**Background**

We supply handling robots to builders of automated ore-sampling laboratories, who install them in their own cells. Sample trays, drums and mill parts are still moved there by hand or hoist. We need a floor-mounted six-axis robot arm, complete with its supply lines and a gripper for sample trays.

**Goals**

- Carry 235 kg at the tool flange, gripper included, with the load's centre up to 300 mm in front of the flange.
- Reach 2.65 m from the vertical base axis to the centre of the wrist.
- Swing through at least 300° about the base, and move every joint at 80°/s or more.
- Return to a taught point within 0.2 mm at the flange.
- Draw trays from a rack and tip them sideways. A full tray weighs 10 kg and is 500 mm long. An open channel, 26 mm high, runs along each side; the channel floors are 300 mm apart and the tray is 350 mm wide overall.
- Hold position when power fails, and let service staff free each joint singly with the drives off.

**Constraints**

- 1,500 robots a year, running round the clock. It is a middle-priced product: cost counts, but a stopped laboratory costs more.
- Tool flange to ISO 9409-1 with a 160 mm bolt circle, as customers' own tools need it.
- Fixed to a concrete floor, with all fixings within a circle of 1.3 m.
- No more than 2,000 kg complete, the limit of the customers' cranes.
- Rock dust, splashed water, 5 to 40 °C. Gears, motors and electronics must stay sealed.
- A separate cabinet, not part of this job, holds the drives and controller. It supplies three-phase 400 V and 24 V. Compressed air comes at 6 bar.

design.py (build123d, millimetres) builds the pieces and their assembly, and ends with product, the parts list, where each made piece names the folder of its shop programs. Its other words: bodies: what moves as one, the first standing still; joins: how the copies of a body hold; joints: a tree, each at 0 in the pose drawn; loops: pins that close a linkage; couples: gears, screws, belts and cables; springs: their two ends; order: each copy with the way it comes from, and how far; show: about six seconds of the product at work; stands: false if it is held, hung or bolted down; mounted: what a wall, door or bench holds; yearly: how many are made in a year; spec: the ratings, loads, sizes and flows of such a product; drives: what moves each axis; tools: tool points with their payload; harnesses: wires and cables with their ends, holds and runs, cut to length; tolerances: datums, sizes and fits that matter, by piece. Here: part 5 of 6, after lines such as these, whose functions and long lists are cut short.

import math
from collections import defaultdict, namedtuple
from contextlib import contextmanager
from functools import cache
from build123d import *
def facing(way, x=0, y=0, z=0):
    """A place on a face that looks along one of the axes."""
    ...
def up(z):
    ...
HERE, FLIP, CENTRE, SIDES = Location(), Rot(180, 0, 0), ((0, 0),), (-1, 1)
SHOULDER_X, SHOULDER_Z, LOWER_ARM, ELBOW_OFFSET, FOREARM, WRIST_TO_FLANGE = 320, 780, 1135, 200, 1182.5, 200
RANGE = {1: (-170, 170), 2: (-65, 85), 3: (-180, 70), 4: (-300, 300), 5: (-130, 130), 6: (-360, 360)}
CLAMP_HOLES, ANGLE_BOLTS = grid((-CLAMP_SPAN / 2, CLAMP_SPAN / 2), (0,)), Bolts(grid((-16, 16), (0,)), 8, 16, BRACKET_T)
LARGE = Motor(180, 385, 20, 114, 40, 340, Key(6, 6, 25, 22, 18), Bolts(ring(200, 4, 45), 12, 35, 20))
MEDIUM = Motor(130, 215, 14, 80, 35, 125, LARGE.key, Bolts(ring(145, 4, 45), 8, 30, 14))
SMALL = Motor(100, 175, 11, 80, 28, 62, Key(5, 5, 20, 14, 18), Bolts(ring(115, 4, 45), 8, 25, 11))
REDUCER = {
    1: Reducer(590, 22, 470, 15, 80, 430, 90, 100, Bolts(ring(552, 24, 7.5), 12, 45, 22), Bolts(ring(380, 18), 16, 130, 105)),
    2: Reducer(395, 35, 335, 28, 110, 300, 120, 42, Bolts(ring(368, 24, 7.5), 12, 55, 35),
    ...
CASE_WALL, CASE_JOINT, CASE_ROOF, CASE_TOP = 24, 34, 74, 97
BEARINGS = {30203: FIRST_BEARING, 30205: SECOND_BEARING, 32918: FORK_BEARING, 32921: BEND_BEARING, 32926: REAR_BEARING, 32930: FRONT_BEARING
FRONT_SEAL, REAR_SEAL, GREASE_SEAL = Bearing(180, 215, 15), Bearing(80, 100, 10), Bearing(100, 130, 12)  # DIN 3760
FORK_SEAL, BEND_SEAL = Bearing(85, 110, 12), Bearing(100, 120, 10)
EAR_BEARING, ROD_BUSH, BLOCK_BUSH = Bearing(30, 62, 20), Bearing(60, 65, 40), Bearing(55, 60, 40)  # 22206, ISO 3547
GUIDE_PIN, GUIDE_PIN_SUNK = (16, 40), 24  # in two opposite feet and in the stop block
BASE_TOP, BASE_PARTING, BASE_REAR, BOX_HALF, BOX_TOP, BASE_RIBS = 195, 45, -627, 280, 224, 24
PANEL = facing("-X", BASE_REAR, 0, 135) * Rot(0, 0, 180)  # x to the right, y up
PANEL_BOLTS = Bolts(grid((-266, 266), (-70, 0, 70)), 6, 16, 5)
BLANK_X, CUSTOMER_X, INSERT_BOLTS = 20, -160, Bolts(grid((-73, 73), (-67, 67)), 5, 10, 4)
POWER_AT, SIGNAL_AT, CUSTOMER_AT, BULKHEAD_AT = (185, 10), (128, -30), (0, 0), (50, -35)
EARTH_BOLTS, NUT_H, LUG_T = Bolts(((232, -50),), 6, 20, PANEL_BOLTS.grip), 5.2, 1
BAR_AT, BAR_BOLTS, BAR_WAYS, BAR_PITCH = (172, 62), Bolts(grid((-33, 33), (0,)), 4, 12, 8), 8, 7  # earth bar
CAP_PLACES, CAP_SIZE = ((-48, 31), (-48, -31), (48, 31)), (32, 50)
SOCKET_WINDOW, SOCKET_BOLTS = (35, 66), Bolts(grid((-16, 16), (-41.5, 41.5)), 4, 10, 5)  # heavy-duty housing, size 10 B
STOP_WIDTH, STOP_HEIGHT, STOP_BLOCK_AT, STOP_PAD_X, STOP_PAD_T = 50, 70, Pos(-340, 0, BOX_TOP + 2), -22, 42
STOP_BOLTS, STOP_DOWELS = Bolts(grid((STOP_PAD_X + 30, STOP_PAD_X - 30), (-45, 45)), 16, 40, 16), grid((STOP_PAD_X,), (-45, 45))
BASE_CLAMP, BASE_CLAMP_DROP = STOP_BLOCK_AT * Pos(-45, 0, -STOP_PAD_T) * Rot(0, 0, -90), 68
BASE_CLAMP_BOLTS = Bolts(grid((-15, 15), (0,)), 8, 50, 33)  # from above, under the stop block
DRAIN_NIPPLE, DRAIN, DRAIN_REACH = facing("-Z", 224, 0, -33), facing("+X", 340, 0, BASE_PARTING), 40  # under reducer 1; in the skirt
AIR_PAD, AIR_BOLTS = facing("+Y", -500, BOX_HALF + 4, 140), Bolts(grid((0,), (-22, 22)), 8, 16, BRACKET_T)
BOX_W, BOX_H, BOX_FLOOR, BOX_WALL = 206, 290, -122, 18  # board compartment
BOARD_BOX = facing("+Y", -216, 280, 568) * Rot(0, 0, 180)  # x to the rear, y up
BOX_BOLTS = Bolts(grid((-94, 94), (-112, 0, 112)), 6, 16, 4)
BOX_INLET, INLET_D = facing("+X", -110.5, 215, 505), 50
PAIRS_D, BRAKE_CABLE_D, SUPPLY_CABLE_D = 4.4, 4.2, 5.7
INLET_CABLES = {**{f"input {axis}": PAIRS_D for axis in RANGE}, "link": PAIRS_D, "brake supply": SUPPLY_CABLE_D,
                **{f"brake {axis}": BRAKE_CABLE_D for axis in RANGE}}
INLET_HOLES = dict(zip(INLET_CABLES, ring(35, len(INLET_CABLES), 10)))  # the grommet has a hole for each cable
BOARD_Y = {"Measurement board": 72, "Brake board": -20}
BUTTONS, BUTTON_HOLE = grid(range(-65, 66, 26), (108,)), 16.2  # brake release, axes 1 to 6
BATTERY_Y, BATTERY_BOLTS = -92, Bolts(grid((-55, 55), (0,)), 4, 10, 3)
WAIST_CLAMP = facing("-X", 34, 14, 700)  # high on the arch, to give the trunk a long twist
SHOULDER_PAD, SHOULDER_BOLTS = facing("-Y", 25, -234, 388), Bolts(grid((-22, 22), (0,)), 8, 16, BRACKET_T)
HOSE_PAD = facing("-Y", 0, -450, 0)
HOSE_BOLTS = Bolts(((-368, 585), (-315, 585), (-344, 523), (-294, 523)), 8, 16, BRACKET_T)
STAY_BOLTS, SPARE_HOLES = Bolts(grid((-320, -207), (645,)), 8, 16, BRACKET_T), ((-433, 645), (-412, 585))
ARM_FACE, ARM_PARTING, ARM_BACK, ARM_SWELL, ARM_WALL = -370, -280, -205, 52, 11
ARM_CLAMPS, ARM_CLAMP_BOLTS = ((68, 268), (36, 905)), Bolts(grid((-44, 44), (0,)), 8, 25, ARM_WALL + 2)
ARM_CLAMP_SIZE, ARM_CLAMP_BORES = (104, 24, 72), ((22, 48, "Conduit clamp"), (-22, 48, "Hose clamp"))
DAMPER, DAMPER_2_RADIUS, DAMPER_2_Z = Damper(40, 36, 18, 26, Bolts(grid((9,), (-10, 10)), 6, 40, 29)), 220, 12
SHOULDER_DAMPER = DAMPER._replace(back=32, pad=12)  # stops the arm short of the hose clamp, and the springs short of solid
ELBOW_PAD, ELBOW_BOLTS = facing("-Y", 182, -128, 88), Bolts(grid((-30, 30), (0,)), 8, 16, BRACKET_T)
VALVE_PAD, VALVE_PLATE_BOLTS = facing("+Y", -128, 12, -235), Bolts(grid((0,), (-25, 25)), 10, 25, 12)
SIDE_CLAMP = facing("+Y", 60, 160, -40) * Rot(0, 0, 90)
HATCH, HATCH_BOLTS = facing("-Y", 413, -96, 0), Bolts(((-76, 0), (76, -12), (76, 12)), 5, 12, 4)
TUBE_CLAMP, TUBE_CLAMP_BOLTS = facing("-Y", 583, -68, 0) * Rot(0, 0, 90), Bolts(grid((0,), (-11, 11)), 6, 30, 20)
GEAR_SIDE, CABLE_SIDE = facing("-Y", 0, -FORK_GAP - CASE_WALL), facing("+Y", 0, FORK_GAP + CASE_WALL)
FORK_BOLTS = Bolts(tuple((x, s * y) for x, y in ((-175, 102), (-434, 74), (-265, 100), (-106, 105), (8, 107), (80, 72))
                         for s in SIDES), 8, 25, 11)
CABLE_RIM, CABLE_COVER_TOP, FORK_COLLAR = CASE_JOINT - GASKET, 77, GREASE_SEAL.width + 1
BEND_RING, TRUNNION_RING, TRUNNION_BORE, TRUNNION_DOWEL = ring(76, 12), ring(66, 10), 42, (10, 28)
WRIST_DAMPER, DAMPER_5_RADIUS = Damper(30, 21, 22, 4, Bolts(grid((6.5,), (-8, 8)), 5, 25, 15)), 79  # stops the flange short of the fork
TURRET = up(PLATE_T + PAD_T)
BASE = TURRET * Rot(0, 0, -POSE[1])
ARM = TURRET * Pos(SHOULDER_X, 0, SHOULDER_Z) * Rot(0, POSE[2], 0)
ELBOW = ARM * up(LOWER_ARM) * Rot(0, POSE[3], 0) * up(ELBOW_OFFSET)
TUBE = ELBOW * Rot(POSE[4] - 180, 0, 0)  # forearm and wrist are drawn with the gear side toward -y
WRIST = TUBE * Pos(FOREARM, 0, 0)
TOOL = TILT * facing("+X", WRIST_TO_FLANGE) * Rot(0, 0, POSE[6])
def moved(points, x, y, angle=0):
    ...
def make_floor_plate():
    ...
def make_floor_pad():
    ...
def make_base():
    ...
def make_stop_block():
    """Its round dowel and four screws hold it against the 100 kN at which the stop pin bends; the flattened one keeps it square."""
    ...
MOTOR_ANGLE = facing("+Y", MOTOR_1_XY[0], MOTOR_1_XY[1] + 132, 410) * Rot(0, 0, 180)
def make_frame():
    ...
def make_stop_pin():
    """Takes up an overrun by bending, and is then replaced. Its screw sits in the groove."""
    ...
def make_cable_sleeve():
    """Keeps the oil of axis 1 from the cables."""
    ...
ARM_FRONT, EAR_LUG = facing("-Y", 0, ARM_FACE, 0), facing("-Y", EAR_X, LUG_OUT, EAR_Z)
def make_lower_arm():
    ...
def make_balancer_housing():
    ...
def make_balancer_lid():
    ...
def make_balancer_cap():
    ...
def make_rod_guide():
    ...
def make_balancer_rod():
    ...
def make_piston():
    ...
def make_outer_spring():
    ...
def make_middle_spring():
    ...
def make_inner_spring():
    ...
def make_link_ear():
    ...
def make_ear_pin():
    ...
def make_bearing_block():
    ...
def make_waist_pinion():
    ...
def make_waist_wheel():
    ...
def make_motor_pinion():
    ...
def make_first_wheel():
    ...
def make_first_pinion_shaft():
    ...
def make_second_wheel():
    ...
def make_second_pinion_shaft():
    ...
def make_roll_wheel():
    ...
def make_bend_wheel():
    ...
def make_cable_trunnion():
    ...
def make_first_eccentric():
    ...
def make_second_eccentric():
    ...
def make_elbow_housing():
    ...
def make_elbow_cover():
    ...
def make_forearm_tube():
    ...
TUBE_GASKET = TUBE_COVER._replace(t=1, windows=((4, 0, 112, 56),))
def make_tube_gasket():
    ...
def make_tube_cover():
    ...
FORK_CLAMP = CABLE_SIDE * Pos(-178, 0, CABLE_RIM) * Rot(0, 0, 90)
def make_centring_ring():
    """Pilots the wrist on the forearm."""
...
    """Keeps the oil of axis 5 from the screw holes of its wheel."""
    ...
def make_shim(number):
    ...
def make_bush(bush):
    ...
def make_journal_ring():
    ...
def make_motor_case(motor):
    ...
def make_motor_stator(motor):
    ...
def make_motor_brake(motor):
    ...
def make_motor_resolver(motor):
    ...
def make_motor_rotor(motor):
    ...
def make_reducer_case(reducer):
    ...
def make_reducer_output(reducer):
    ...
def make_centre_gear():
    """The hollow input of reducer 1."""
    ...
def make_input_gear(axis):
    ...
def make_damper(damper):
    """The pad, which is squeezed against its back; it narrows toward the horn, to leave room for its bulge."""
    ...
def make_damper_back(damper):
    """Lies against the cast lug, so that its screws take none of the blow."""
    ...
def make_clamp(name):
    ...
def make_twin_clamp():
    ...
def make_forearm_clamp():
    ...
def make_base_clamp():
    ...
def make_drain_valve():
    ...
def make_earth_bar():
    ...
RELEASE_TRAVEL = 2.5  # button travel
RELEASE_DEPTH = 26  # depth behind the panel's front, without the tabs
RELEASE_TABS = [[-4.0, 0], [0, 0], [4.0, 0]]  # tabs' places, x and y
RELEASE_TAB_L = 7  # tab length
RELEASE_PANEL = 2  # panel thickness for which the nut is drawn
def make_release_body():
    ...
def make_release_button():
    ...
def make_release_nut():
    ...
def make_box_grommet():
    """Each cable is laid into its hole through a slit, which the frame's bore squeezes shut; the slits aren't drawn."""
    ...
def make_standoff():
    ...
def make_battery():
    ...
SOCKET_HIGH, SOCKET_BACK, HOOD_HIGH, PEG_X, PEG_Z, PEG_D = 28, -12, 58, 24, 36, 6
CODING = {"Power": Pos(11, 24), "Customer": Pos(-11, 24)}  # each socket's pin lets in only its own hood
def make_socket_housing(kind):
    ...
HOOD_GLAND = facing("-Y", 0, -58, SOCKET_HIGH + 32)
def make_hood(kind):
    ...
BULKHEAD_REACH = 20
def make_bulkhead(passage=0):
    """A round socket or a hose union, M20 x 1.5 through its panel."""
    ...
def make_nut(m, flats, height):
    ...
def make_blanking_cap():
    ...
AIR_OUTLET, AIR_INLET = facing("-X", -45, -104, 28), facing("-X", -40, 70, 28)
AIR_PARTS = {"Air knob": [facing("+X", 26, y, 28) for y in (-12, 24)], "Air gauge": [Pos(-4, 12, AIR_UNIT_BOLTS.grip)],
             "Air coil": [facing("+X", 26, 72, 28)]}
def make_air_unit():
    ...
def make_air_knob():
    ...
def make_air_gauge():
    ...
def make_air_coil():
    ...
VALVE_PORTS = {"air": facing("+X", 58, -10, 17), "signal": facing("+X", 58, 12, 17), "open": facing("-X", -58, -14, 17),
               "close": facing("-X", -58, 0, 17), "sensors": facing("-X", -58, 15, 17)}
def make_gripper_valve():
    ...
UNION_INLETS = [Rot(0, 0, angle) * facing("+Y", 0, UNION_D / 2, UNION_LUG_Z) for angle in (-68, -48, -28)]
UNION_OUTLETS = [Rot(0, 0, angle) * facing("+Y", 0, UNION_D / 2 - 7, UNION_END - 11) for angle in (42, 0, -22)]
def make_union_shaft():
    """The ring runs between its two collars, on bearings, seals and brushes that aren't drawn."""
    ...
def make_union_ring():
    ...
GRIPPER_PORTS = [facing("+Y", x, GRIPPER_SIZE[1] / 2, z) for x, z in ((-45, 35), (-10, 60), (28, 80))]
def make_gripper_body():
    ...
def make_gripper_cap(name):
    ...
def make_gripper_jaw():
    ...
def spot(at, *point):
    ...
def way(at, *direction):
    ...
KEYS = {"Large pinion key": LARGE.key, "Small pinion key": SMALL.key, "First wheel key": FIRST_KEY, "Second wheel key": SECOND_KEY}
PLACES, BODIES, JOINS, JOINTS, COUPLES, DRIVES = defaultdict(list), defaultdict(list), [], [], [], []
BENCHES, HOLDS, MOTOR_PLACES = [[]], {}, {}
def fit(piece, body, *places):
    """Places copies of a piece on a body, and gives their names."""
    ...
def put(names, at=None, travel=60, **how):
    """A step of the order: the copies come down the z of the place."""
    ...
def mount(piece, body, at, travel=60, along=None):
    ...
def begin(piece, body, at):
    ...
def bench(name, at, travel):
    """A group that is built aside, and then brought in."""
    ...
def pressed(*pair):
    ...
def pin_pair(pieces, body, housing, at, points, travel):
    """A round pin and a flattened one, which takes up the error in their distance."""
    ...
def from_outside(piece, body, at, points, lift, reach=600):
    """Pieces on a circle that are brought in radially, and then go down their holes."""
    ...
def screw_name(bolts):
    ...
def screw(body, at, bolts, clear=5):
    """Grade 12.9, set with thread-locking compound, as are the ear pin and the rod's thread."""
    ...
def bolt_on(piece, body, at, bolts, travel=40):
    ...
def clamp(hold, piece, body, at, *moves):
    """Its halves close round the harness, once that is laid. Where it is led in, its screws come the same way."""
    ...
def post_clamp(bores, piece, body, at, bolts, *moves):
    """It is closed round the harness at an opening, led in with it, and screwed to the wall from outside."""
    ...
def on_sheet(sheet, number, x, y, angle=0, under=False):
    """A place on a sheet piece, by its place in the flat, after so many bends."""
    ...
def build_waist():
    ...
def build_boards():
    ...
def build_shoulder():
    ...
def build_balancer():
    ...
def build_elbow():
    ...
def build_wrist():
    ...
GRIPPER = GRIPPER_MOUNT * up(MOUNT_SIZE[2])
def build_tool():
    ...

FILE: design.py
PANEL_FACE = BASE * PANEL * up(CONNECTOR_PLATE.t)
CUSTOMER_FACE = PANEL_FACE * Pos(CUSTOMER_X, 0, CUSTOMER_PLATE.t)
POWER_SOCKET, CUSTOMER_SOCKET = PANEL_FACE * Pos(*POWER_AT), CUSTOMER_FACE * Pos(*CUSTOMER_AT)
SIGNAL_SOCKET, BULKHEAD = PANEL_FACE * Pos(*SIGNAL_AT), CUSTOMER_FACE * Pos(*BULKHEAD_AT)
EARTH_STUD = BASE * PANEL * Pos(*EARTH_BOLTS.points[0]) * FLIP
EARTH_BAR = BASE * PANEL * Pos(*BAR_AT) * FLIP
BUTTON_PLACES = [TURRET * BOARD_BOX * Pos(*point, BOX_BOLTS.grip) for point in BUTTONS]
AIR_FOOT = BASE * AIR_PAD * Rot(0, 0, -90)
AIR_UNIT = AIR_FOOT * on_sheet(AIR_BRACKET, 1, *AIR_UNIT_AT)
VALVE = ELBOW * VALVE_PAD * on_sheet(VALVE_PLATE, 0, *VALVE_AT)
HOSE_ARM_PLACE = ELBOW * VALVE_PAD * on_sheet(VALVE_PLATE, 0, *HOSE_ARM_AT)
CONDUIT_FOOT = ELBOW * VALVE_PAD * on_sheet(VALVE_PLATE, 0, *CONDUIT_ANGLE_AT)


def build_services():
    with bench("connector plate", PANEL_FACE, 60):
        begin("Connector plate", "base", BASE * PANEL)
        screw("base", BASE * PANEL, EARTH_BOLTS)
        for z in (0, NUT_H + LUG_T):
            mount("Earth nut", "base", EARTH_STUD * up(z), 20)
        bolt_on("Earth bar", "base", EARTH_BAR, BAR_BOLTS)
        bolt_on("Customer plate", "base", PANEL_FACE * Pos(CUSTOMER_X, 0), INSERT_BOLTS)
        for piece, at, plate in (("Signal socket", SIGNAL_SOCKET, CONNECTOR_PLATE), ("Air bulkhead", BULKHEAD, CUSTOMER_PLATE)):
            mount(piece, "base", at)
            mount("Lock nut", "base", at * up(-plate.t) * FLIP)
    screw("base", BASE * PANEL, PANEL_BOLTS)
    for kind, at in zip(CODING, (POWER_SOCKET, CUSTOMER_SOCKET)):
        JOINS.append([bolt_on(f"{kind} socket", "base", at, SOCKET_BOLTS), mount(f"{kind} hood", "base", at), "snap"])  # a lever past centre
    for point in CAP_PLACES:
        pressed(mount("Blanking cap", "base", CUSTOMER_FACE * Pos(*point)), "Customer plate-1")
    bolt_on("Air bracket", "base", AIR_FOOT, SHOULDER_BOLTS)
    parts = [name for piece, places in AIR_PARTS.items() for name in fit(piece, "base", *[AIR_UNIT * at for at in places])]
    unit = put(fit("Air unit", "base", AIR_UNIT) + parts, AIR_UNIT)
    for name in parts:
        pressed(name, unit)  # they come screwed on
    screw("base", AIR_UNIT, AIR_UNIT_BOLTS)


def build_hose_pack():
    bracket = TURRET * HOSE_PAD
    with bench("hose bracket", bracket, 250):
        begin("Hose bracket", "frame", bracket)
        mount("Hose stay", "frame", bracket * up(-HOSE_STAY.t), 20, bracket * FLIP)
        screw("frame", bracket, STAY_BOLTS)
    screw("frame", bracket, HOSE_BOLTS)
    bolt_on("Elbow bracket", "elbow", ELBOW * ELBOW_PAD, ELBOW_BOLTS)
    bolt_on("Valve plate", "elbow", ELBOW * VALVE_PAD, VALVE_PLATE_BOLTS)
    bolt_on("Conduit angle", "elbow", CONDUIT_FOOT, ANGLE_BOLTS)
    bolt_on("Gripper valve", "elbow", VALVE, VALVE_BOLTS)
    bolt_on("Hose arm", "elbow", HOSE_ARM_PLACE, HOSE_ARM_BOLTS)

def clamp_harness():
    """The harness is pulled through first, and then clamped from the base to the wrist."""
    post_clamp({"base": (0, BASE_CLAMP_DROP)}, "Base clamp", "base", BASE * BASE_CLAMP, BASE_CLAMP_BOLTS, (0, 0, -4), (0, -300, 0))
    pin_pair(("Guide pin", "Flattened pin"), "base", "Base-1", BASE * STOP_BLOCK_AT * up(-GUIDE_PIN_SUNK), STOP_DOWELS, 30)
    mount("Stop block", "base", BASE * STOP_BLOCK_AT, 20)
    from_outside(screw_name(STOP_BOLTS), "base", BASE * up(STOP_BLOCK_AT.position.Z + STOP_BOLTS.grip),
                 moved(STOP_BOLTS.points, STOP_BLOCK_AT.position.X, 0), STOP_BOLTS.length + 5)
    clamp("waist", "Trunk clamp", "frame", TURRET * WAIST_CLAMP, (0, 0, 20), (0, -450, 0))
    inlet = TURRET * BOX_INLET
    grommet = mount("Box grommet", "frame", inlet, 30)
    pressed(grommet, "Frame-1")
    for name, point in INLET_HOLES.items():
        HOLDS[name + " seal"] = {"by": grommet, "at": spot(inlet, *point, -8), "along": way(inlet), "after": grommet}
    clamp("deck", "Branch clamp", "frame", TURRET * MOTOR_ANGLE * on_sheet(CLAMP_ANGLE, 1, *ANGLE_CLAMP, under=True))
    with bench("shoulder clamp", TURRET * SHOULDER_PAD, 300):
        begin("Shoulder bracket", "frame", TURRET * SHOULDER_PAD)
        clamp("shoulder", "Conduit clamp", "frame", TURRET * SHOULDER_PAD * on_sheet(SHOULDER_BRACKET, 1, *SHOULDER_CLAMP, under=True))
    screw("frame", TURRET * SHOULDER_PAD, SHOULDER_BOLTS)
    clamp("bracket", "Hose clamp", "frame", TURRET * HOSE_PAD * on_sheet(HOSE_BRACKET, 2, *TOP_CLAMP))
    clamp("stay", "Hose clamp", "frame", TURRET * HOSE_PAD * up(-HOSE_STAY.t) * on_sheet(HOSE_STAY, 0, *STAY_CLAMP))
    for (x, z), hold, hub in zip(ARM_CLAMPS, ("foot", "head"), (0, LOWER_ARM)):
        post_clamp(dict(zip((hold, "hose " + hold), ARM_CLAMP_BORES)), "Twin clamp", "lower arm", ARM * ARM_FRONT * Pos(x, z, -ARM_WALL),
                   ARM_CLAMP_BOLTS, (0, 0, -14), (-x / 2, hub - z, 0), (0, 0, 150))
    for hold, piece, at in zip(("elbow", "hose elbow"), ("Conduit clamp", "Hose clamp"), ELBOW_CLAMPS):
        clamp(hold, piece, "elbow", ELBOW * ELBOW_PAD * on_sheet(ELBOW_BRACKET, 1, *at))
    clamp("side", "Branch clamp", "elbow", ELBOW * SIDE_CLAMP)
    post_clamp({"wrist": (0, -TUBE_CLAMP.position.Y)}, "Forearm clamp", "forearm", TUBE * TUBE_CLAMP, TUBE_CLAMP_BOLTS,
               (0, 0, -4), (0, TUBE_CLAMP.position.X - HATCH.position.X, 0), (0, 0, 130))
    clamp("fork", "Lead clamp", "forearm", WRIST * FORK_CLAMP)
    clamp("conduit", "Conduit clamp", "elbow", CONDUIT_FOOT * on_sheet(CONDUIT_ANGLE, 1, *CONDUIT_CLAMP, under=True))
    clamp("tool", "Conduit clamp", "tilt", UNION_FOOT * on_sheet(UNION_BRACKET, 3, *UNION_CLAMP))


def close_covers():
    bolt_on("Blank cover", "base", PANEL_FACE * Pos(BLANK_X, 0), INSERT_BOLTS)
    mount("Board gasket", "frame", TURRET * BOARD_BOX)
    with bench("board cover", TURRET * BOARD_BOX, 60):
        begin("Board cover", "frame", TURRET * BOARD_BOX * up(BOARD_GASKET.t))
        for axis, at in zip(RANGE, BUTTON_PLACES):
            put(fit("Release button body", "frame", at) + fit("Release button cap", f"button {axis}", at), at, 40)
            mount("Release button nut", "frame", at * up(RELEASE_PANEL - BOARD_COVER.t), 40, at * FLIP)
            JOINTS.append({"name": f"brake release {axis}", "type": "slide", "on": "frame", "moves": f"button {axis}", "at": spot(at),
                           "axis": way(at * FLIP), "range": [0, RELEASE_TRAVEL]})
    screw("frame", TURRET * BOARD_BOX, BOX_BOLTS)
    mount("Tube gasket", "forearm", TUBE * HATCH)
    mount("Tube cover", "forearm", TUBE * HATCH * up(TUBE_GASKET.t))
    screw("forearm", TUBE * HATCH, HATCH_BOLTS)
    mount("Wrist gasket", "forearm", WRIST * CABLE_SIDE * up(CABLE_RIM))
    mount("Wrist cable cover", "forearm", WRIST * CABLE_SIDE)
    screw("forearm", WRIST * CABLE_SIDE * up(CASE_JOINT), FORK_BOLTS)


for stage in (build_waist, build_boards, build_shoulder, build_balancer, build_elbow, build_wrist, build_tool, build_services,
              build_hose_pack, clamp_harness, close_covers):
    stage()


# ---------------------------------------------------------------- wiring
#
# The controller stands in its own cabinet, with the six drives, the fuses, the brake contactor and the stop circuit. Its rails:
#   motor phases, 400 V from the drives, 14 A (axes 1 to 3), 7.5 A (4, 5) and 4 A (6): power socket, four fine-stranded single cores to each motor
#   BRAKE, 24 V 4 A from the brake contactor, and +24VB, the service supply: power socket, brake board, release buttons, one pair to each brake
#   +24V, 0.3 A, with the RS-422 link: signal socket, measurement board, three screened pairs to each resolver
#   VBAT, 3.6 V from the battery: measurement board
#   +24VC, 0.5 A, with two outputs and two inputs: customer socket, gripper valve, the union's slip ring, the gripper's two switches
#   PE: the earth bar, with one way each for the power socket, the earth screw of the base, and each motor
#   air, 6 bar, regulated to 2: service unit with its 24 V dump valve, bulkhead, gripper valve, rotary union, gripper

MOTOR_AMPS = {1: 14, 2: 14, 3: 14, 4: 7.5, 5: 7.5, 6: 4}
MOTOR_MM2 = {1: 4, 2: 4, 3: 4, 4: 1.5, 5: 1.5, 6: 0.75}
BRAKE_AMPS = {1: 0.8, 2: 0.8, 3: 0.8, 4: 0.6, 5: 0.6, 6: 0.4}
SIGNAL_NETS, BRAKE_NETS = ("+24V", "GND", "RX+", "RX-", "TX+", "TX-"), ("+24VB", "BRAKE", "0V")
CUSTOMER_NETS = ("+24VC", "0VC", "IS_OPEN", "IS_SHUT", "OPEN", "SHUT")
SCREEN, PAIRS = "GND", "3x2x0.14 screened robot cable 600 V"
THIN_PAIR, THIN_PAIR_D = "1x2x0.05 screened ETFE robot cable 600 V", 2
COLOURS = ("brown", "black", "grey", "white", "yellow", "blue")
WRIST_PAIRS = {"motor 6": ("Mini-Fit 2x4", WRIST * facing("-X", -270, 122, 14)), "resolver 6": ("Micro-Fit 2x4", WRIST * facing("-X", -270, 122, -14))}


def motor_nets(axis):
    return f"U{axis}", f"V{axis}", f"W{axis}", "PE", f"BR{axis}", "0V"


def resolver_nets(axis):
    return f"SIN{axis}+", f"SIN{axis}-", f"COS{axis}+", f"COS{axis}-", "EXC+", "EXC-"


def end(on, by, at, **more):
    return {"on": on, "by": by, "at": spot(at), "out": way(at), "row": way(at, 0, 1, 0), **more}


def loose(link, point, along, **more):
    return {"at": spot(link, *point), "along": way(link, *along), **more}


def led(link, *points):
    return [spot(link, *point) for point in points]


def sleeved(*via):
    return {"via": list(via), "cover": "sleeve"}


def cable(kind, source, target, nets=(), amps=0.1, pins=range(1, 7), to_pins=range(1, 7), screen=(), **more):
    """A screen is given by its net and its pins at both ends."""
    cores = [[net, str(a), str(b), *(("green-yellow", 0) if net == "PE" else (colour, amps))]
             for net, a, b, colour in zip(nets, pins, to_pins, COLOURS)] + [[*map(str, screen), "clear", 0]] * bool(screen)
    return {"kind": kind, "from": source, "to": target, **({"cores": cores} if cores else {}), **more}


def pairs(source, target, nets, amps=0.05):
    return cable(PAIRS, source, target, nets, amps, screen=(SCREEN, 7, 7), d=PAIRS_D)


def bar_ways(ways):
    mouths = [EARTH_BAR * Pos(BAR_PITCH * (k - (BAR_WAYS - 1) / 2), 0, BAR_BOLTS.grip) for k in ways]
    return end("Earth bar-1", "ferrule", mouths[len(mouths) // 2], pins={str(pin): spot(at) for pin, at in enumerate(mouths, 1)})


def robot_harness():
    """Where it twists, in axes 1 and 4, it has, besides the air hose in axis 1, only loose cores and cables of 4.4 mm at most, which bear 450 degrees a metre.
    The two thicker cables have their jackets from above the waist clamp onward; the resolver and link cables are screened."""
    ends = {
        "power": end("Power socket-1", "lead", POWER_SOCKET * up(SOCKET_BACK), pitch=1.2),
        "customer": end("Customer socket-1", "lead", CUSTOMER_SOCKET * up(SOCKET_BACK), pitch=2),
        "signal": end("Signal socket-1", "lead", SIGNAL_SOCKET * up(-BULKHEAD_REACH), pitch=1.5),
        "air": end("Air bulkhead-1", "fitting", BULKHEAD * up(-BULKHEAD_REACH)),
    }
    for inner in ends.values():
        inner["out"] = way(PANEL_FACE * FLIP)
    ends |= {"link": {"board": "Measurement board-1", "ref": "J7"}, "valve air": end("Gripper valve-1", "fitting", VALVE * VALVE_PORTS["air"]),
             "valve": end("Gripper valve-1", "M12 8", VALVE * VALVE_PORTS["signal"]), "earth": bar_ways(range(BAR_WAYS - 2)),
             "crown": loose(TURRET, (9, 15, 740), (-0.2, 0.05, 1), by="strip", body="frame"), "brake supply": {"board": "Brake board-1", "ref": "J7"}}
    brake_amps = sum(BRAKE_AMPS.values())
    cables = [pairs("signal", "link", SIGNAL_NETS, 0.3),
              cable("3x0.75 robot cable 600 V", "crown", "brake supply", BRAKE_NETS, brake_amps, (7, 8, 9), d=SUPPLY_CABLE_D),
              cable("6x0.34 robot cable 600 V", "crown", "valve", CUSTOMER_NETS, 0.5, d=8),
              cable("blue PU hose 12x8", "air", "valve air", d=12)]
    wires = [[net, f"customer.{1 + k}", f"crown.{1 + k}", f"0.34 mm2 flex 600 V {COLOURS[k]}", 0.5] for k, net in enumerate(CUSTOMER_NETS)]
    wires += [[net, f"power.{19 + k}", f"crown.{7 + k}", f"0.75 mm2 flex 600 V {COLOURS[k]}", brake_amps] for k, net in enumerate(BRAKE_NETS)]
    for axis, (motor, sockets) in MOTOR_PLACES.items():
        power, resolver, channel, brake = (f"{name} {axis}" for name in ("motor", "resolver", "input", "brake"))
        ends |= {name: end(motor, by, at) for name, by, at in zip((power, resolver), ("M23 8" if axis < 4 else "M17 7", "M12 8"), sockets)}
        ends |= {name: {"board": board + "-1", "ref": f"J{axis}", "keyed": "numbered sleeves and stepped lead lengths"}
                 for name, board in zip((channel, brake), BOARD_Y)}
        size = f"{MOTOR_MM2[axis]} mm2 flex 600 V"
        cables += [cable("2x0.25 robot cable 600 V", brake, power, motor_nets(axis)[4:], BRAKE_AMPS[axis], to_pins=(5, 6), d=BRAKE_CABLE_D),
                   pairs(channel, resolver, resolver_nets(axis))]
        wires += [[net, f"power.{3 * axis - 2 + k}", f"{power}.{1 + k}", f"{size} {COLOURS[k]}", MOTOR_AMPS[axis]]
                  for k, net in enumerate(motor_nets(axis)[:3])]
        wires.append(["PE", f"earth.{axis}", f"{power}.4", f"{size} green-yellow"])
    ends |= {name: end(MOTOR_PLACES[5][0], by, at, mates=f"Wrist.{name} plug") for name, (by, at) in WRIST_PAIRS.items()}
    holds = {name: hold for name, hold in HOLDS.items() if name not in ("fork", "conduit", "tool")} | {
        "panel": loose(BASE, (-490, -50, 122), (0.6, 0.8, 0)),
        "box": loose(TURRET, (-56, 205, 565), (-0.2, 0.3, -0.93)),
        "hose sag": loose(TURRET, (-199, -80, 897), (-0.78, -0.56, -0.27)),
        "hose side": loose(ELBOW, (365, 190, 10), (0.15, 0.2, -1)),
        "fan valve": loose(ELBOW, (-20, 43, -341), (-1, 0, 0)),
        "fan 1": loose(TURRET, (-130, 45, 770), (-1, 0, 0.15)),
        "fan 2": loose(TURRET, (270, 410, 520), (0.7, 0.2, 0.7)),
        "upper": loose(ELBOW, (312, 172, 30), (-0.15, 0.4, -0.9)),
        "fan 3": loose(ELBOW, (250, 325, -185), (-0.9, 0.4, -0.05)),
        "fan 4": loose(ELBOW, (60, 233, -88), (-1, 0, 0)),
    }
    runs = [
        *[{"via": [name, 205, "panel"], "cover": "ties"} for name in ("power", "earth")],
        {"via": ["panel", 122, "base"], "cover": "ties"},
        {"via": ["customer", 300, "base"], "cover": "sleeve"},
        *[[name, length, "base"] for name, length in (("signal", 270), ("air", 260))],
        # The trunk lies in a loop under the tower. Its 610 mm on axis 1 take 280 degrees a metre each way at most
        {"via": ["base", 1282, *led(BASE, (-300, 28, 108), (-250, 115, 92), (-200, 203, 75), (-115, 230, 62), (-34, 196, 55), (0, 115, 55),
                                    (0, 34, 89), (0, 0, 170), (0, 0, 400)), "waist"], "cover": "braid"},
        ["waist", 40, "crown"],
        {"via": ["crown", 390, *led(TURRET, (-12, 25, 780), (-48, 58, 772), (-62, 115, 695), (-58, 170, 625)), "box"], "cover": "braid"},
        *[["box", outside, name + " seal", inside, name] for name, outside, inside in
          zip(INLET_CABLES, (100, 95, 90, 85, 85, 85, 90, 100, 106, 110, 111, 110, 110, 101),
              (175, 175, 180, 190, 200, 220, 165, 82, 120, 140, 160, 175, 190, 205))],
        sleeved("crown", 190, *led(TURRET, (-15, 22, 785), (-65, 38, 785)), "fan 1"),
        sleeved("crown", 730, *led(TURRET, (-20, 22, 790), (-70, 55, 770), (-88, 130, 705), (-70, 250, 670), (-48, 335, 590), (-25, 368, 485)),
                "deck", 240, "fan 2"),
        {"via": ["crown", 930, *led(TURRET, (-15, 12, 788), (-65, 15, 775), (-78, 25, 680), (-62, 40, 550), (0, 50, 494), (90, 48, 486), (140, -30, 476),
                                    (132, -125, 470), (72, -200, 468), (66, -270, 495)), "shoulder"], "cover": "braid"},
        {"via": ["shoulder", 650, *led(TURRET, (169, -400, 612), (239, -425, 680), (283, -392, 780), (305, -330, 915)), "foot", 645,
                 "head", 855, *led(ELBOW, (92, -330, -234), (21, -392, -157), (1, -400, -40), (45, -325, 88), (105, -180, 165)),
                 "elbow"], "cover": "conduit 26"},
        {"via": ["elbow", 362, *led(ELBOW, (285, 20, 163), (317, 120, 105)), "upper"], "cover": "braid"},
        sleeved("upper", 295, "fan 3"),
        sleeved("upper", 332, *led(ELBOW, (250, 220, -62)), "fan 4"),
        *[sleeved(f"fan {axis}", length, f"motor {axis}") for axis, length in zip(RANGE, (265, 129, 96, 104))],
        *[[f"fan {axis}", length, f"resolver {axis}"] for axis, length in zip(RANGE, (215, 138, 130, 114))],
        {"via": ["upper", 420, *led(ELBOW, (295, 182, -90), (225, 175, -130), (150, 178, -65)), "side"], "cover": "braid"},
        # Clamped with axis 4 at zero, its 870 mm on that axis take 345 degrees a metre each way at most
        {"via": ["side", 1580, *led(ELBOW, (-50, 180, -80), (-135, 165, -138), (-225, 130, -165), (-325, 80, -134), (-352, 25, -50), (-290, 0, 0),
                                    (200, 0, 0)), "wrist"], "cover": "braid"},
        sleeved("wrist", 183, "motor 5"),
        ["wrist", 193, "resolver 5"],
        *[sleeved("wrist", 372, *led(WRIST, (-470, 45, 0), (-410, 105, 0), (-360, 126, 0)), name) for name in WRIST_PAIRS],
        ["crown", 398, *led(TURRET, (-1, 25, 814), (-10, 30, 900), (-59, 20, 936)), "hose sag"],
        {"via": ["hose sag", 372, *led(TURRET, (-330, -180, 870), (-430, -225, 895)), "bracket"], "cover": "ties"},
        {"via": ["bracket", 682, *led(TURRET, (-455, -430, 875), (-393, -470, 775), (-250, -470, 730)), "stay"], "cover": "ties"},
        {"via": ["stay", 660, *led(TURRET, (93, -455, 712), (186, -425, 712), (246, -385, 795), (250, -330, 900)), "hose foot"], "cover": "ties"},
        ["hose foot", 645, "hose head"],
        ["hose head", 975, *led(ELBOW, (16, -330, -288), (-66, -390, -175), (-91, -400, -32), (-30, -330, 100), (50, -150, 170)), "hose elbow"],
        ["hose elbow", 390, *led(ELBOW, (270, 90, 175)), "hose side"],
        {"via": ["hose side", 730, *led(ELBOW, (370, 205, -127), (335, 180, -290), (180, 90, -350)), "fan valve"], "cover": "ties"},
        *[["fan valve", length, name] for name, length in (("valve air", 145), ("valve", 106))],
    ]
    return {"name": "Robot", "after": "Hose arm-1", "ends": ends, "holds": holds, "runs": runs, "wires": wires, "cables": cables}


def wrist_leads():
    """Motor 6 comes with fine-stranded 600 V single cores and three thin screened pairs for its resolver. They lie loose in a sleeve,
    so that they bear the twist in the hollow trunnion."""
    motor, sockets = MOTOR_PLACES[6]
    ends = {"motor 6": end(motor, "lead", sockets[0], pitch=1.2)}
    ends |= {name + " plug": end(MOTOR_PLACES[5][0], by, at * FLIP, mates=f"Robot.{name}") for name, (by, at) in WRIST_PAIRS.items()}
    runs = [{"via": ["fork", 288, *led(WRIST, (-100, 174, 0), (-45, 181, 0), (-12, 170, 0), (0, 130, 0)), "motor 6"], "cover": "sleeve"},
            *[[name + " plug", 110, "fork"] for name in WRIST_PAIRS]]
    sizes = [f"{MOTOR_MM2[6]} mm2 flex 600 V {colour}" for colour in (*COLOURS[:3], "green-yellow")] + ["AWG24 flex 600 V red", "AWG24 flex 600 V blue"]
    wires = [[net, f"motor 6 plug.{pin}", f"motor 6.{7 + pin}", size, amps]
             for pin, (net, size, amps) in enumerate(zip(motor_nets(6), sizes, [MOTOR_AMPS[6]] * 3 + [0] + [BRAKE_AMPS[6]] * 2), 1)]
    # A solder sleeve at each end joins the three screens, and one tail leads from it to pin 7
    cables = [cable(THIN_PAIR, "resolver 6 plug", "motor 6", resolver_nets(6)[pins[0] - 1:pins[1]], 0.05, pins, pins, tail, d=THIN_PAIR_D)
              for pins, tail in (((1, 2), (SCREEN, 7, 7)), ((3, 4), ()), ((5, 6), ()))]
    return {"name": "Wrist", "after": "Hose arm-1", "ends": ends, "holds": {"fork": HOLDS["fork"]}, "runs": runs, "wires": wires, "cables": cables}


TOOL_LINES = {"open": "fitting", "close": "fitting", "sensors": "M8 4"}


def tool_line(name, source, target):
    if name == "sensors":
        return cable("4x0.25 robot cable", source, target, CUSTOMER_NETS[:4])
    return cable("blue PU hose 8x6", source, target, d=8)


def tool_harness():
    """Two hoses and the switches' cable run in a conduit from the valve to the rotary union, which takes the whole turn of axis 6."""
    ends = {name: end("Gripper valve-1", by, VALVE * VALVE_PORTS[name]) for name, by in TOOL_LINES.items()}
    ends |= {f"union {name}": end("Union ring-1", by, UNION * port) for (name, by), port in zip(TOOL_LINES.items(), UNION_INLETS)}
    holds = {"conduit": HOLDS["conduit"], "tool": HOLDS["tool"], "loop": loose(ELBOW, (-400, 43, -292), (-0.8, 0, 0.6)),
             "fan": loose(UNION, (-8, 216, 205), (0.85, -0.45, -0.1))}
    holds |= {name: loose(HOSE_ARM_PLACE, (x, 0, HOSE_ARM.t + 8), (-1, 0, 0), tie="Hose arm-1") for name, x in HOSE_ARM_TIES.items()}
    runs = [
        *[[name, length, "loop"] for name, length in zip(TOOL_LINES, (130, 135, 120))],
        ["loop", 245, *led(ELBOW, (-470, 43, -245), (-520, 43, -285)), "outer tie", 90, "inner tie", 295, "conduit"],
        # Both clamps point to the far side, so that the length which axes 4 and 5 wind up lies there in a bow
        {"via": ["conduit", 2700, *led(ELBOW, (-120, 450, -400), (380, 800, -430), (950, 850, -200), (1400, 580, 240)), "tool"], "cover": "conduit 26"},
        ["tool", 135, *led(UNION, (-36, 255, 188)), "fan"],
        *[["fan", length, f"union {name}"] for name, length in zip(TOOL_LINES, (305, 270, 230))],
    ]
    return {"name": "Tool", "ends": ends, "holds": holds, "runs": runs, "cables": [tool_line(name, name, f"union {name}") for name in TOOL_LINES]}


def gripper_lines():
    """From the union's shaft to the gripper; they turn with the tool."""
    return [{"name": f"Gripper {name}", "ends": {"union": end("Union shaft-1", by, TOOL * outlet), "gripper": end("Gripper body-1", by, GRIPPER * port)},
             "runs": [["union", length, "gripper"]], "cables": [tool_line(name, "union", "gripper")]}
            for (name, by), outlet, port, length in zip(TOOL_LINES.items(), UNION_OUTLETS, GRIPPER_PORTS, (190, 195, 205))]


def battery_lead():
    ends = {"pack": end("Battery-1", "lead", TURRET * BOARD_BOX * Pos(40, BATTERY_Y, BOX_FLOOR + 22), pitch=2),
            "board": {"board": "Measurement board-1", "ref": "J8"}}
    return {"name": "Battery", "after": "Hose arm-1", "ends": ends, "runs": [{"via": ["pack", 245, "board"], "cover": "twisted"}],
            "wires": [["VBAT", "pack.1", "board.1", "AWG24 red", 0.01], ["GND", "pack.2", "board.2", "AWG24 black", 0.01]]}


def earth_leads():
    ends = {"socket": end("Power socket-1", "lead", POWER_SOCKET * Pos(0, 27, SOCKET_BACK) * FLIP), "bar": bar_ways(range(BAR_WAYS)[-2:]),
            "stud": {"on": "Earth nut-1", "by": "ring M6", "at": spot(EARTH_STUD, 0, 0, NUT_H), "out": way(PANEL_FACE, 0, 1, 0), "row": way(EARTH_STUD)}}
    return {"name": "Earth", "after": "Hose arm-1", "ends": ends, "runs": [["socket", 50, "bar"], ["bar", 130, "stud"]],
            "wires": [["PE", *pins, "4 mm2 flex green-yellow"] for pins in (("socket.1", "bar.1"), ("bar.2", "stud.1"))]}


def button_leads():
    """Soldered to the buttons on the bench, and plugged in as the cover goes on."""
    ends = {f"button {axis}": end(f"Release button body-{axis}", "solder", at * up(-RELEASE_DEPTH - RELEASE_TAB_L) * FLIP * Rot(0, 0, 90),
                                  pitch=2 * RELEASE_TABS[-1][0]) for axis, at in zip(RANGE, BUTTON_PLACES)}
    runs = [{"via": ["board", 160, "fan"], "cover": "ties"}, *[["fan", length, name] for name, length in zip(ends, (115, 90, 75, 70, 75, 95))]]
    wires = [[net, f"board.{axis + 6 * k}", f"button {axis}.{k + 1}", f"AWG22 flex {colour}", BRAKE_AMPS[axis]]
             for axis in RANGE for k, (net, colour) in enumerate(((f"BR{axis}", "white"), (BRAKE_NETS[0], "red")))]
    return {"name": "Buttons", "after": "Board gasket-1", "ends": ends | {"board": {"board": "Brake board-1", "ref": "J8"}},
            "holds": {"fan": loose(TURRET * BOARD_BOX, (10, 50, -32), (-0.3, 1, -0.3))}, "runs": runs, "wires": wires}


def drain_hose():
    """Leads the oil of axis 1 from the floor of its reducer to the valve in the skirt."""
    ends = {"reducer": end("Reducer 1 case-1", "fitting", BASE * up(BASE_TOP) * DRAIN_NIPPLE),
            "valve": end("Drain valve-1", "fitting", BASE * DRAIN * up(-DRAIN_REACH) * FLIP)}
    return {"name": "Oil drain", "after": "Waist wheel-1", "ends": ends, "runs": [["reducer", 155, "valve"]],
            "cables": [cable("black PU hose 8x6", "reducer", "valve", d=8)]}


def floor_line(name, source, kind, d, length, points, target=None, drop=None):
    """A ready-made cable or hose at the base; without a target it goes on to the cabinet from its last point.
    One that drops so far to the floor, at its first point, is tied from there on."""
    *points, last = led(BASE, *points)
    ends = {"robot": source, "far": target or {"by": "open", "at": last, "out": way(BASE, 0.8, 0.6, 0)}}
    holds, runs = {}, [["robot", length, *points, *[last] * bool(target), "far"]]
    if drop:
        holds = {"floor": {"at": points[0], "along": way(BASE, -0.6, -0.8, 0)}}
        runs = [["robot", drop, "floor"], {"via": ["floor", length, "far"], "cover": "ties"}]
    return {"name": name, "ends": ends, "holds": holds, "runs": runs, "cables": [cable(kind, "robot", "far", d=d)]}


HARNESSES = [
    robot_harness(), wrist_leads(), tool_harness(), battery_lead(), earth_leads(), button_leads(), drain_hose(), *gripper_lines(),
    floor_line("Power cable", end("Power socket-1", "heavy-duty 24", POWER_SOCKET * HOOD_GLAND, drawn="Power hood-1", keyed="coding pin"),
               "grey motor cable", 22, 223, ((-715, -200, -15), (-800, -262, -48))),
    floor_line("Signal cable", end("Signal socket-1", "M23 12", SIGNAL_SOCKET * up(BULKHEAD_REACH)),
               "screened signal cable", 9, 260, ((-790, -122, 40), (-890, -140, -55))),
    floor_line("Customer cable", end("Customer socket-1", "heavy-duty 10", CUSTOMER_SOCKET * HOOD_GLAND, drawn="Customer hood-1", keyed="coding pin"),
               "control cable", 12, 395, ((-720, 110, 0), (-790, -10, -45), (-890, -100, -53))),
    floor_line("Air link", end("Air unit-1", "fitting", AIR_UNIT * AIR_OUTLET), "blue PU hose 12x8", 12, 570,
               ((-545, 318, 0), (-680, 275, -20), (-775, 200, 20), (-750, 115, 92)),
               end("Air bulkhead-1", "fitting", BULKHEAD * up(BULKHEAD_REACH))),
    floor_line("Air supply", end("Air unit-1", "fitting", AIR_UNIT * AIR_INLET), "black PU hose 12x8", 12, 484,
               ((-668, 354, -53), (-890, -70, -53)), drop=305),
    floor_line("Dump valve cable", end("Air coil-1", "M12 4", AIR_UNIT * facing("+Y", 56, 124, 28)), "grey control cable", 5, 493,
               ((-664, 384, -57), (-890, -48, -57)), drop=440),
]


def copies(name, piece):
    return [piece.moved(place) for place in PLACES[name]]


if __name__ == "__main__":
    assembly = Compound(children=[
        *copies("Base", make_base()),  # Base
        *copies("Frame", make_frame()),  # Frame
        *copies("Lower arm", make_lower_arm()),  # Lower arm
        *copies("Balancer housing", make_balancer_housing()),  # Balancer housing
        *copies("Elbow housing", make_elbow_housing()),  # Elbow housing
        *copies("Forearm tube", make_forearm_tube()),  # Forearm tube
        *copies("Tilt housing", make_tilt_housing()),  # Tilt housing
        *copies("Wrist fork", make_wrist_fork()),  # Wrist fork
        *copies("Elbow cover", make_elbow_cover()),  # Elbow cover
        *copies("Wrist gear cover", make_wrist_gear_cover()),  # Wrist gear cover
        *copies("Wrist cable cover", make_wrist_cable_cover()),  # Wrist cable cover
        *copies("Tilt cover", make_tilt_cover()),  # Tilt cover
        *copies("Waist pinion", make_waist_pinion()),  # Waist pinion
        *copies("Waist wheel", make_waist_wheel()),  # Waist wheel
        *copies("Motor pinion", make_motor_pinion()),  # Motor pinion
        *copies("First wheel", make_first_wheel()),  # First wheel
        *copies("First pinion shaft", make_first_pinion_shaft()),  # First pinion shaft

        *copies("Second wheel", make_second_wheel()),  # Second wheel
        *copies("Second pinion shaft", make_second_pinion_shaft()),  # Second pinion shaft
        *copies("Roll wheel", make_roll_wheel()),  # Roll wheel
        *copies("Bend wheel", make_bend_wheel()),  # Bend wheel
        *copies("First eccentric", make_first_eccentric()),  # First eccentric
        *copies("Second eccentric", make_second_eccentric()),  # Second eccentric
        *copies("Balancer rod", make_balancer_rod()),  # Balancer rod
        *copies("Ear pin", make_ear_pin()),  # Ear pin
        *copies("Cable trunnion", make_cable_trunnion()),  # Cable trunnion
        *copies("Tool flange", make_tool_flange()),  # Tool flange
        *copies("Stop pin", make_stop_pin()),  # Stop pin
        *copies("Stop block", make_stop_block()),  # Stop block
        *copies("Rod guide", make_rod_guide()),  # Rod guide
        *copies("Hose arm", make_hose_arm()),  # Hose arm
        *copies("Stop finger", make_stop_finger()),  # Stop finger
        *copies("Link ear", make_link_ear()),  # Link ear
        *copies("Bearing block", make_bearing_block()),  # Bearing block
        *copies("Piston", make_piston()),  # Piston
        *copies("Cable sleeve", make_cable_sleeve()),  # Cable sleeve
        *copies("Centring ring", make_centring_ring()),  # Centring ring
        *copies("Outer spring", make_outer_spring()),  # Outer spring
        *copies("Middle spring", make_middle_spring()),  # Middle spring
        *copies("Inner spring", make_inner_spring()),  # Inner spring
        *copies("Floor plate", make_floor_plate()),  # Floor plate
        *copies("Floor pad", make_floor_pad()),  # Floor pad
        *copies("Balancer lid", make_balancer_lid()),  # Balancer lid
        *copies("Balancer cap", make_balancer_cap()),  # Balancer cap
        *copies("Board cover", make_board_cover()),  # Board cover
        *copies("Blank cover", make_blank_cover()),  # Blank cover
        *copies("Shoulder bracket", make_shoulder_bracket()),  # Shoulder bracket
        *copies("Hose bracket", make_hose_bracket()),  # Hose bracket
        *copies("Hose stay", make_hose_stay()),  # Hose stay
        *copies("Valve plate", make_valve_plate()),  # Valve plate
        *copies("Air bracket", make_air_bracket()),  # Air bracket
        *copies("Connector plate", make_connector_plate()),  # Connector plate
        *copies("Customer plate", make_customer_plate()),  # Customer plate
        *copies("Union bracket", make_union_bracket()),  # Union bracket
        *copies("Elbow bracket", make_elbow_bracket()),  # Elbow bracket
        *copies("Clamp angle", make_clamp_angle()),  # Clamp angle
        *copies("Conduit angle", make_conduit_angle()),  # Conduit angle
        *copies("Tube cover", make_tube_cover()),  # Tube cover
        *copies("Board gasket", make_board_gasket()),  # Board gasket
        *copies("Wrist gasket", make_wrist_gasket()),  # Wrist gasket
        *copies("Tube gasket", make_tube_gasket()),  # Tube gasket
        *copies("Tilt gasket", make_tilt_gasket()),  # Tilt gasket
        *copies("Tool plate", make_tool_plate()),  # Tool plate
        *copies("Gripper mount", make_gripper_mount()),  # Gripper mount
        *copies("Finger plate", make_finger_plate()),  # Finger plate
        *copies("Rod holder", make_rod_holder()),  # Rod holder
        *copies("Fork rod", make_fork_rod()),  # Fork rod
        *copies("Measurement board", make_measurement_board()),  # Measurement board
        *copies("Brake board", make_brake_board()),  # Brake board
        *copies("Large motor case", make_motor_case(LARGE)),  # Large motor case
        *copies("Large motor stator", make_motor_stator(LARGE)),  # Large motor stator
        *copies("Large motor rotor", make_motor_rotor(LARGE)),  # Large motor rotor
        *copies("Large motor brake", make_motor_brake(LARGE)),  # Large motor brake
        *copies("Large motor resolver", make_motor_resolver(LARGE)),  # Large motor resolver
        *copies("Medium motor case", make_motor_case(MEDIUM)),  # Medium motor case
        *copies("Medium motor stator", make_motor_stator(MEDIUM)),  # Medium motor stator
        *copies("Medium motor rotor", make_motor_rotor(MEDIUM)),  # Medium motor rotor
        *copies("Medium motor brake", make_motor_brake(MEDIUM)),  # Medium motor brake
        *copies("Medium motor resolver", make_motor_resolver(MEDIUM)),  # Medium motor resolver
        *copies("Small motor case", make_motor_case(SMALL)),  # Small motor case
        *copies("Small motor stator", make_motor_stator(SMALL)),  # Small motor stator
        *copies("Small motor rotor", make_motor_rotor(SMALL)),  # Small motor rotor
        *copies("Small motor brake", make_motor_brake(SMALL)),  # Small motor brake
        *copies("Small motor resolver", make_motor_resolver(SMALL)),  # Small motor resolver
        *copies("Reducer 1 case", make_reducer_case(REDUCER[1])),  # Reducer 1 case
        *copies("Reducer 1 output", make_reducer_output(REDUCER[1])),  # Reducer 1 output
        *copies("Reducer 1 input gear", make_centre_gear()),  # Reducer 1 input gear
        *copies("Reducer 2 case", make_reducer_case(REDUCER[2])),  # Reducer 2 case
        *copies("Reducer 2 output", make_reducer_output(REDUCER[2])),  # Reducer 2 output
        *copies("Reducer 2 input gear", make_input_gear(2)),  # Reducer 2 input gear
        *copies("Reducer 3 case", make_reducer_case(REDUCER[3])),  # Reducer 3 case
        *copies("Reducer 3 output", make_reducer_output(REDUCER[3])),  # Reducer 3 output
        *copies("Reducer 3 input gear", make_input_gear(3)),  # Reducer 3 input gear
        *copies("Reducer 6 case", make_reducer_case(REDUCER[6])),  # Reducer 6 case
        *copies("Reducer 6 output", make_reducer_output(REDUCER[6])),  # Reducer 6 output
        *copies("Reducer 6 input gear", make_input_gear(6)),  # Reducer 6 input gear
        *copies("Bearing 30203 cup", make_bearing_cup(BEARINGS[30203])),  # Bearing 30203 cup
        *copies("Bearing 30203 cone", make_bearing_cone(BEARINGS[30203])),  # Bearing 30203 cone
        *copies("Bearing 30205 cup", make_bearing_cup(BEARINGS[30205])),  # Bearing 30205 cup
        *copies("Bearing 30205 cone", make_bearing_cone(BEARINGS[30205])),  # Bearing 30205 cone
        *copies("Bearing 32918 cup", make_bearing_cup(BEARINGS[32918])),  # Bearing 32918 cup
        *copies("Bearing 32918 cone", make_bearing_cone(BEARINGS[32918])),  # Bearing 32918 cone
        *copies("Bearing 32921 cup", make_bearing_cup(BEARINGS[32921])),  # Bearing 32921 cup
        *copies("Bearing 32921 cone", make_bearing_cone(BEARINGS[32921])),  # Bearing 32921 cone
        *copies("Bearing 32926 cup", make_bearing_cup(BEARINGS[32926])),  # Bearing 32926 cup
        *copies("Bearing 32926 cone", make_bearing_cone(BEARINGS[32926])),  # Bearing 32926 cone
        *copies("Bearing 32930 cup", make_bearing_cup(BEARINGS[32930])),  # Bearing 32930 cup
        *copies("Bearing 32930 cone", make_bearing_cone(BEARINGS[32930])),  # Bearing 32930 cone
        *copies("Shim 30203", make_shim(30203)),  # Shim 30203
        *copies("Shim 30205", make_shim(30205)),  # Shim 30205
        *copies("Shim 32918", make_shim(32918)),  # Shim 32918
        *copies("Shim 32921", make_shim(32921)),  # Shim 32921
        *copies("Shim 32926", make_shim(32926)),  # Shim 32926
        *copies("Sealing cap", make_sealing_cap()),  # Sealing cap
        *copies("Ear bearing outer ring", make_ear_bearing(True)),  # Ear bearing outer ring
        *copies("Ear bearing inner ring", make_ear_bearing(False)),  # Ear bearing inner ring
        *copies("Forearm seal", make_lip_seal(FRONT_SEAL)),  # Forearm seal
        *copies("Roll wheel seal", make_lip_seal(REAR_SEAL)),  # Roll wheel seal
        *copies("Bend wheel seal", make_lip_seal(BEND_SEAL)),  # Bend wheel seal
        *copies("Fork seal", make_lip_seal(FORK_SEAL)),  # Fork seal
        *copies("Grease seal", make_lip_seal(GREASE_SEAL)),  # Grease seal
        *copies("O-ring 80", make_o_ring(80)),  # O-ring 80
        *copies("O-ring 90", make_o_ring(90)),  # O-ring 90
        *copies("O-ring 100", make_o_ring(100)),  # O-ring 100
        *copies("O-ring 114", make_o_ring(114)),  # O-ring 114
        *copies("O-ring 321", make_o_ring(321)),  # O-ring 321
        *copies("O-ring 470", make_o_ring(470)),  # O-ring 470
        *copies("O-ring 335", make_o_ring(335)),  # O-ring 335
        *copies("O-ring 275", make_o_ring(275)),  # O-ring 275
        *copies("O-ring 152", make_o_ring(152)),  # O-ring 152
        *copies("Rod bush", make_bush(ROD_BUSH)),  # Rod bush
        *copies("Block bush", make_bush(BLOCK_BUSH)),  # Block bush
        *copies("Journal ring", make_journal_ring()),  # Journal ring
        *copies("Large pinion key", make_key(KEYS["Large pinion key"])),  # Large pinion key
        *copies("Small pinion key", make_key(KEYS["Small pinion key"])),  # Small pinion key
        *copies("First wheel key", make_key(KEYS["First wheel key"])),  # First wheel key
        *copies("Second wheel key", make_key(KEYS["Second wheel key"])),  # Second wheel key
        *copies("Conduit clamp", make_clamp("Conduit clamp")),  # Conduit clamp
        *copies("Trunk clamp", make_clamp("Trunk clamp")),  # Trunk clamp
        *copies("Hose clamp", make_clamp("Hose clamp")),  # Hose clamp
        *copies("Branch clamp", make_clamp("Branch clamp")),  # Branch clamp
        *copies("Lead clamp", make_clamp("Lead clamp")),  # Lead clamp
        *copies("Twin clamp", make_twin_clamp()),  # Twin clamp
        *copies("Forearm clamp", make_forearm_clamp()),  # Forearm clamp
        *copies("Base clamp", make_base_clamp()),  # Base clamp
        *copies("Oil plug", make_oil_plug()),  # Oil plug
        *copies("Drain valve", make_drain_valve()),  # Drain valve
        *copies("Damper", make_damper(DAMPER)),  # Damper
        *copies("Damper back", make_damper_back(DAMPER)),  # Damper back
        *copies("Shoulder damper", make_damper(SHOULDER_DAMPER)),  # Shoulder damper
        *copies("Shoulder damper back", make_damper_back(SHOULDER_DAMPER)),  # Shoulder damper back
        *copies("Wrist damper", make_damper(WRIST_DAMPER)),  # Wrist damper
        *copies("Wrist damper back", make_damper_back(WRIST_DAMPER)),  # Wrist damper back
        *copies("Anchor", make_anchor()),  # Anchor
        *copies("Standoff", make_standoff()),  # Standoff
        *copies("Battery", make_battery()),  # Battery
        *copies("Release button body", make_release_body()),  # Release button body
        *copies("Release button cap", make_release_button()),  # Release button cap
        *copies("Release button nut", make_release_nut()),  # Release button nut
        *copies("Earth bar", make_earth_bar()),  # Earth bar
        *copies("Power socket", make_socket_housing("Power")),  # Power socket
        *copies("Power hood", make_hood("Power")),  # Power hood
        *copies("Customer socket", make_socket_housing("Customer")),  # Customer socket
        *copies("Customer hood", make_hood("Customer")),  # Customer hood
        *copies("Signal socket", make_bulkhead()),  # Signal socket
        *copies("Air bulkhead", make_bulkhead(8)),  # Air bulkhead
        *copies("Lock nut", make_nut(20, 24, 4)),  # Lock nut
        *copies("Box grommet", make_box_grommet()),  # Box grommet
        *copies("Blanking cap", make_blanking_cap()),  # Blanking cap
        *copies("Air unit", make_air_unit()),  # Air unit
        *copies("Air knob", make_air_knob()),  # Air knob
        *copies("Air gauge", make_air_gauge()),  # Air gauge
        *copies("Air coil", make_air_coil()),  # Air coil
        *copies("Gripper valve", make_gripper_valve()),  # Gripper valve
        *copies("Union shaft", make_union_shaft()),  # Union shaft
        *copies("Union ring", make_union_ring()),  # Union ring
        *copies("Gripper body", make_gripper_body()),  # Gripper body
        *copies("Gripper jaw", make_gripper_jaw()),  # Gripper jaw
        *copies("Gripper piston cap", make_gripper_cap("Gripper piston cap")),  # Gripper piston cap
        *copies("Gripper guide cap", make_gripper_cap("Gripper guide cap")),  # Gripper guide cap
        *copies("Base bolt", make_base_bolt()),  # Base bolt
        *copies("Base washer", annulus(44, 25, 0, 4)),  # Base washer
        *copies("Stop pin screw", make_set_screw(10, 25)),  # Stop pin screw
        *copies("Rod screw", make_set_screw(8, 16)),  # Rod screw
        *copies("Trunnion dowel", make_dowel(*TRUNNION_DOWEL)),  # Trunnion dowel
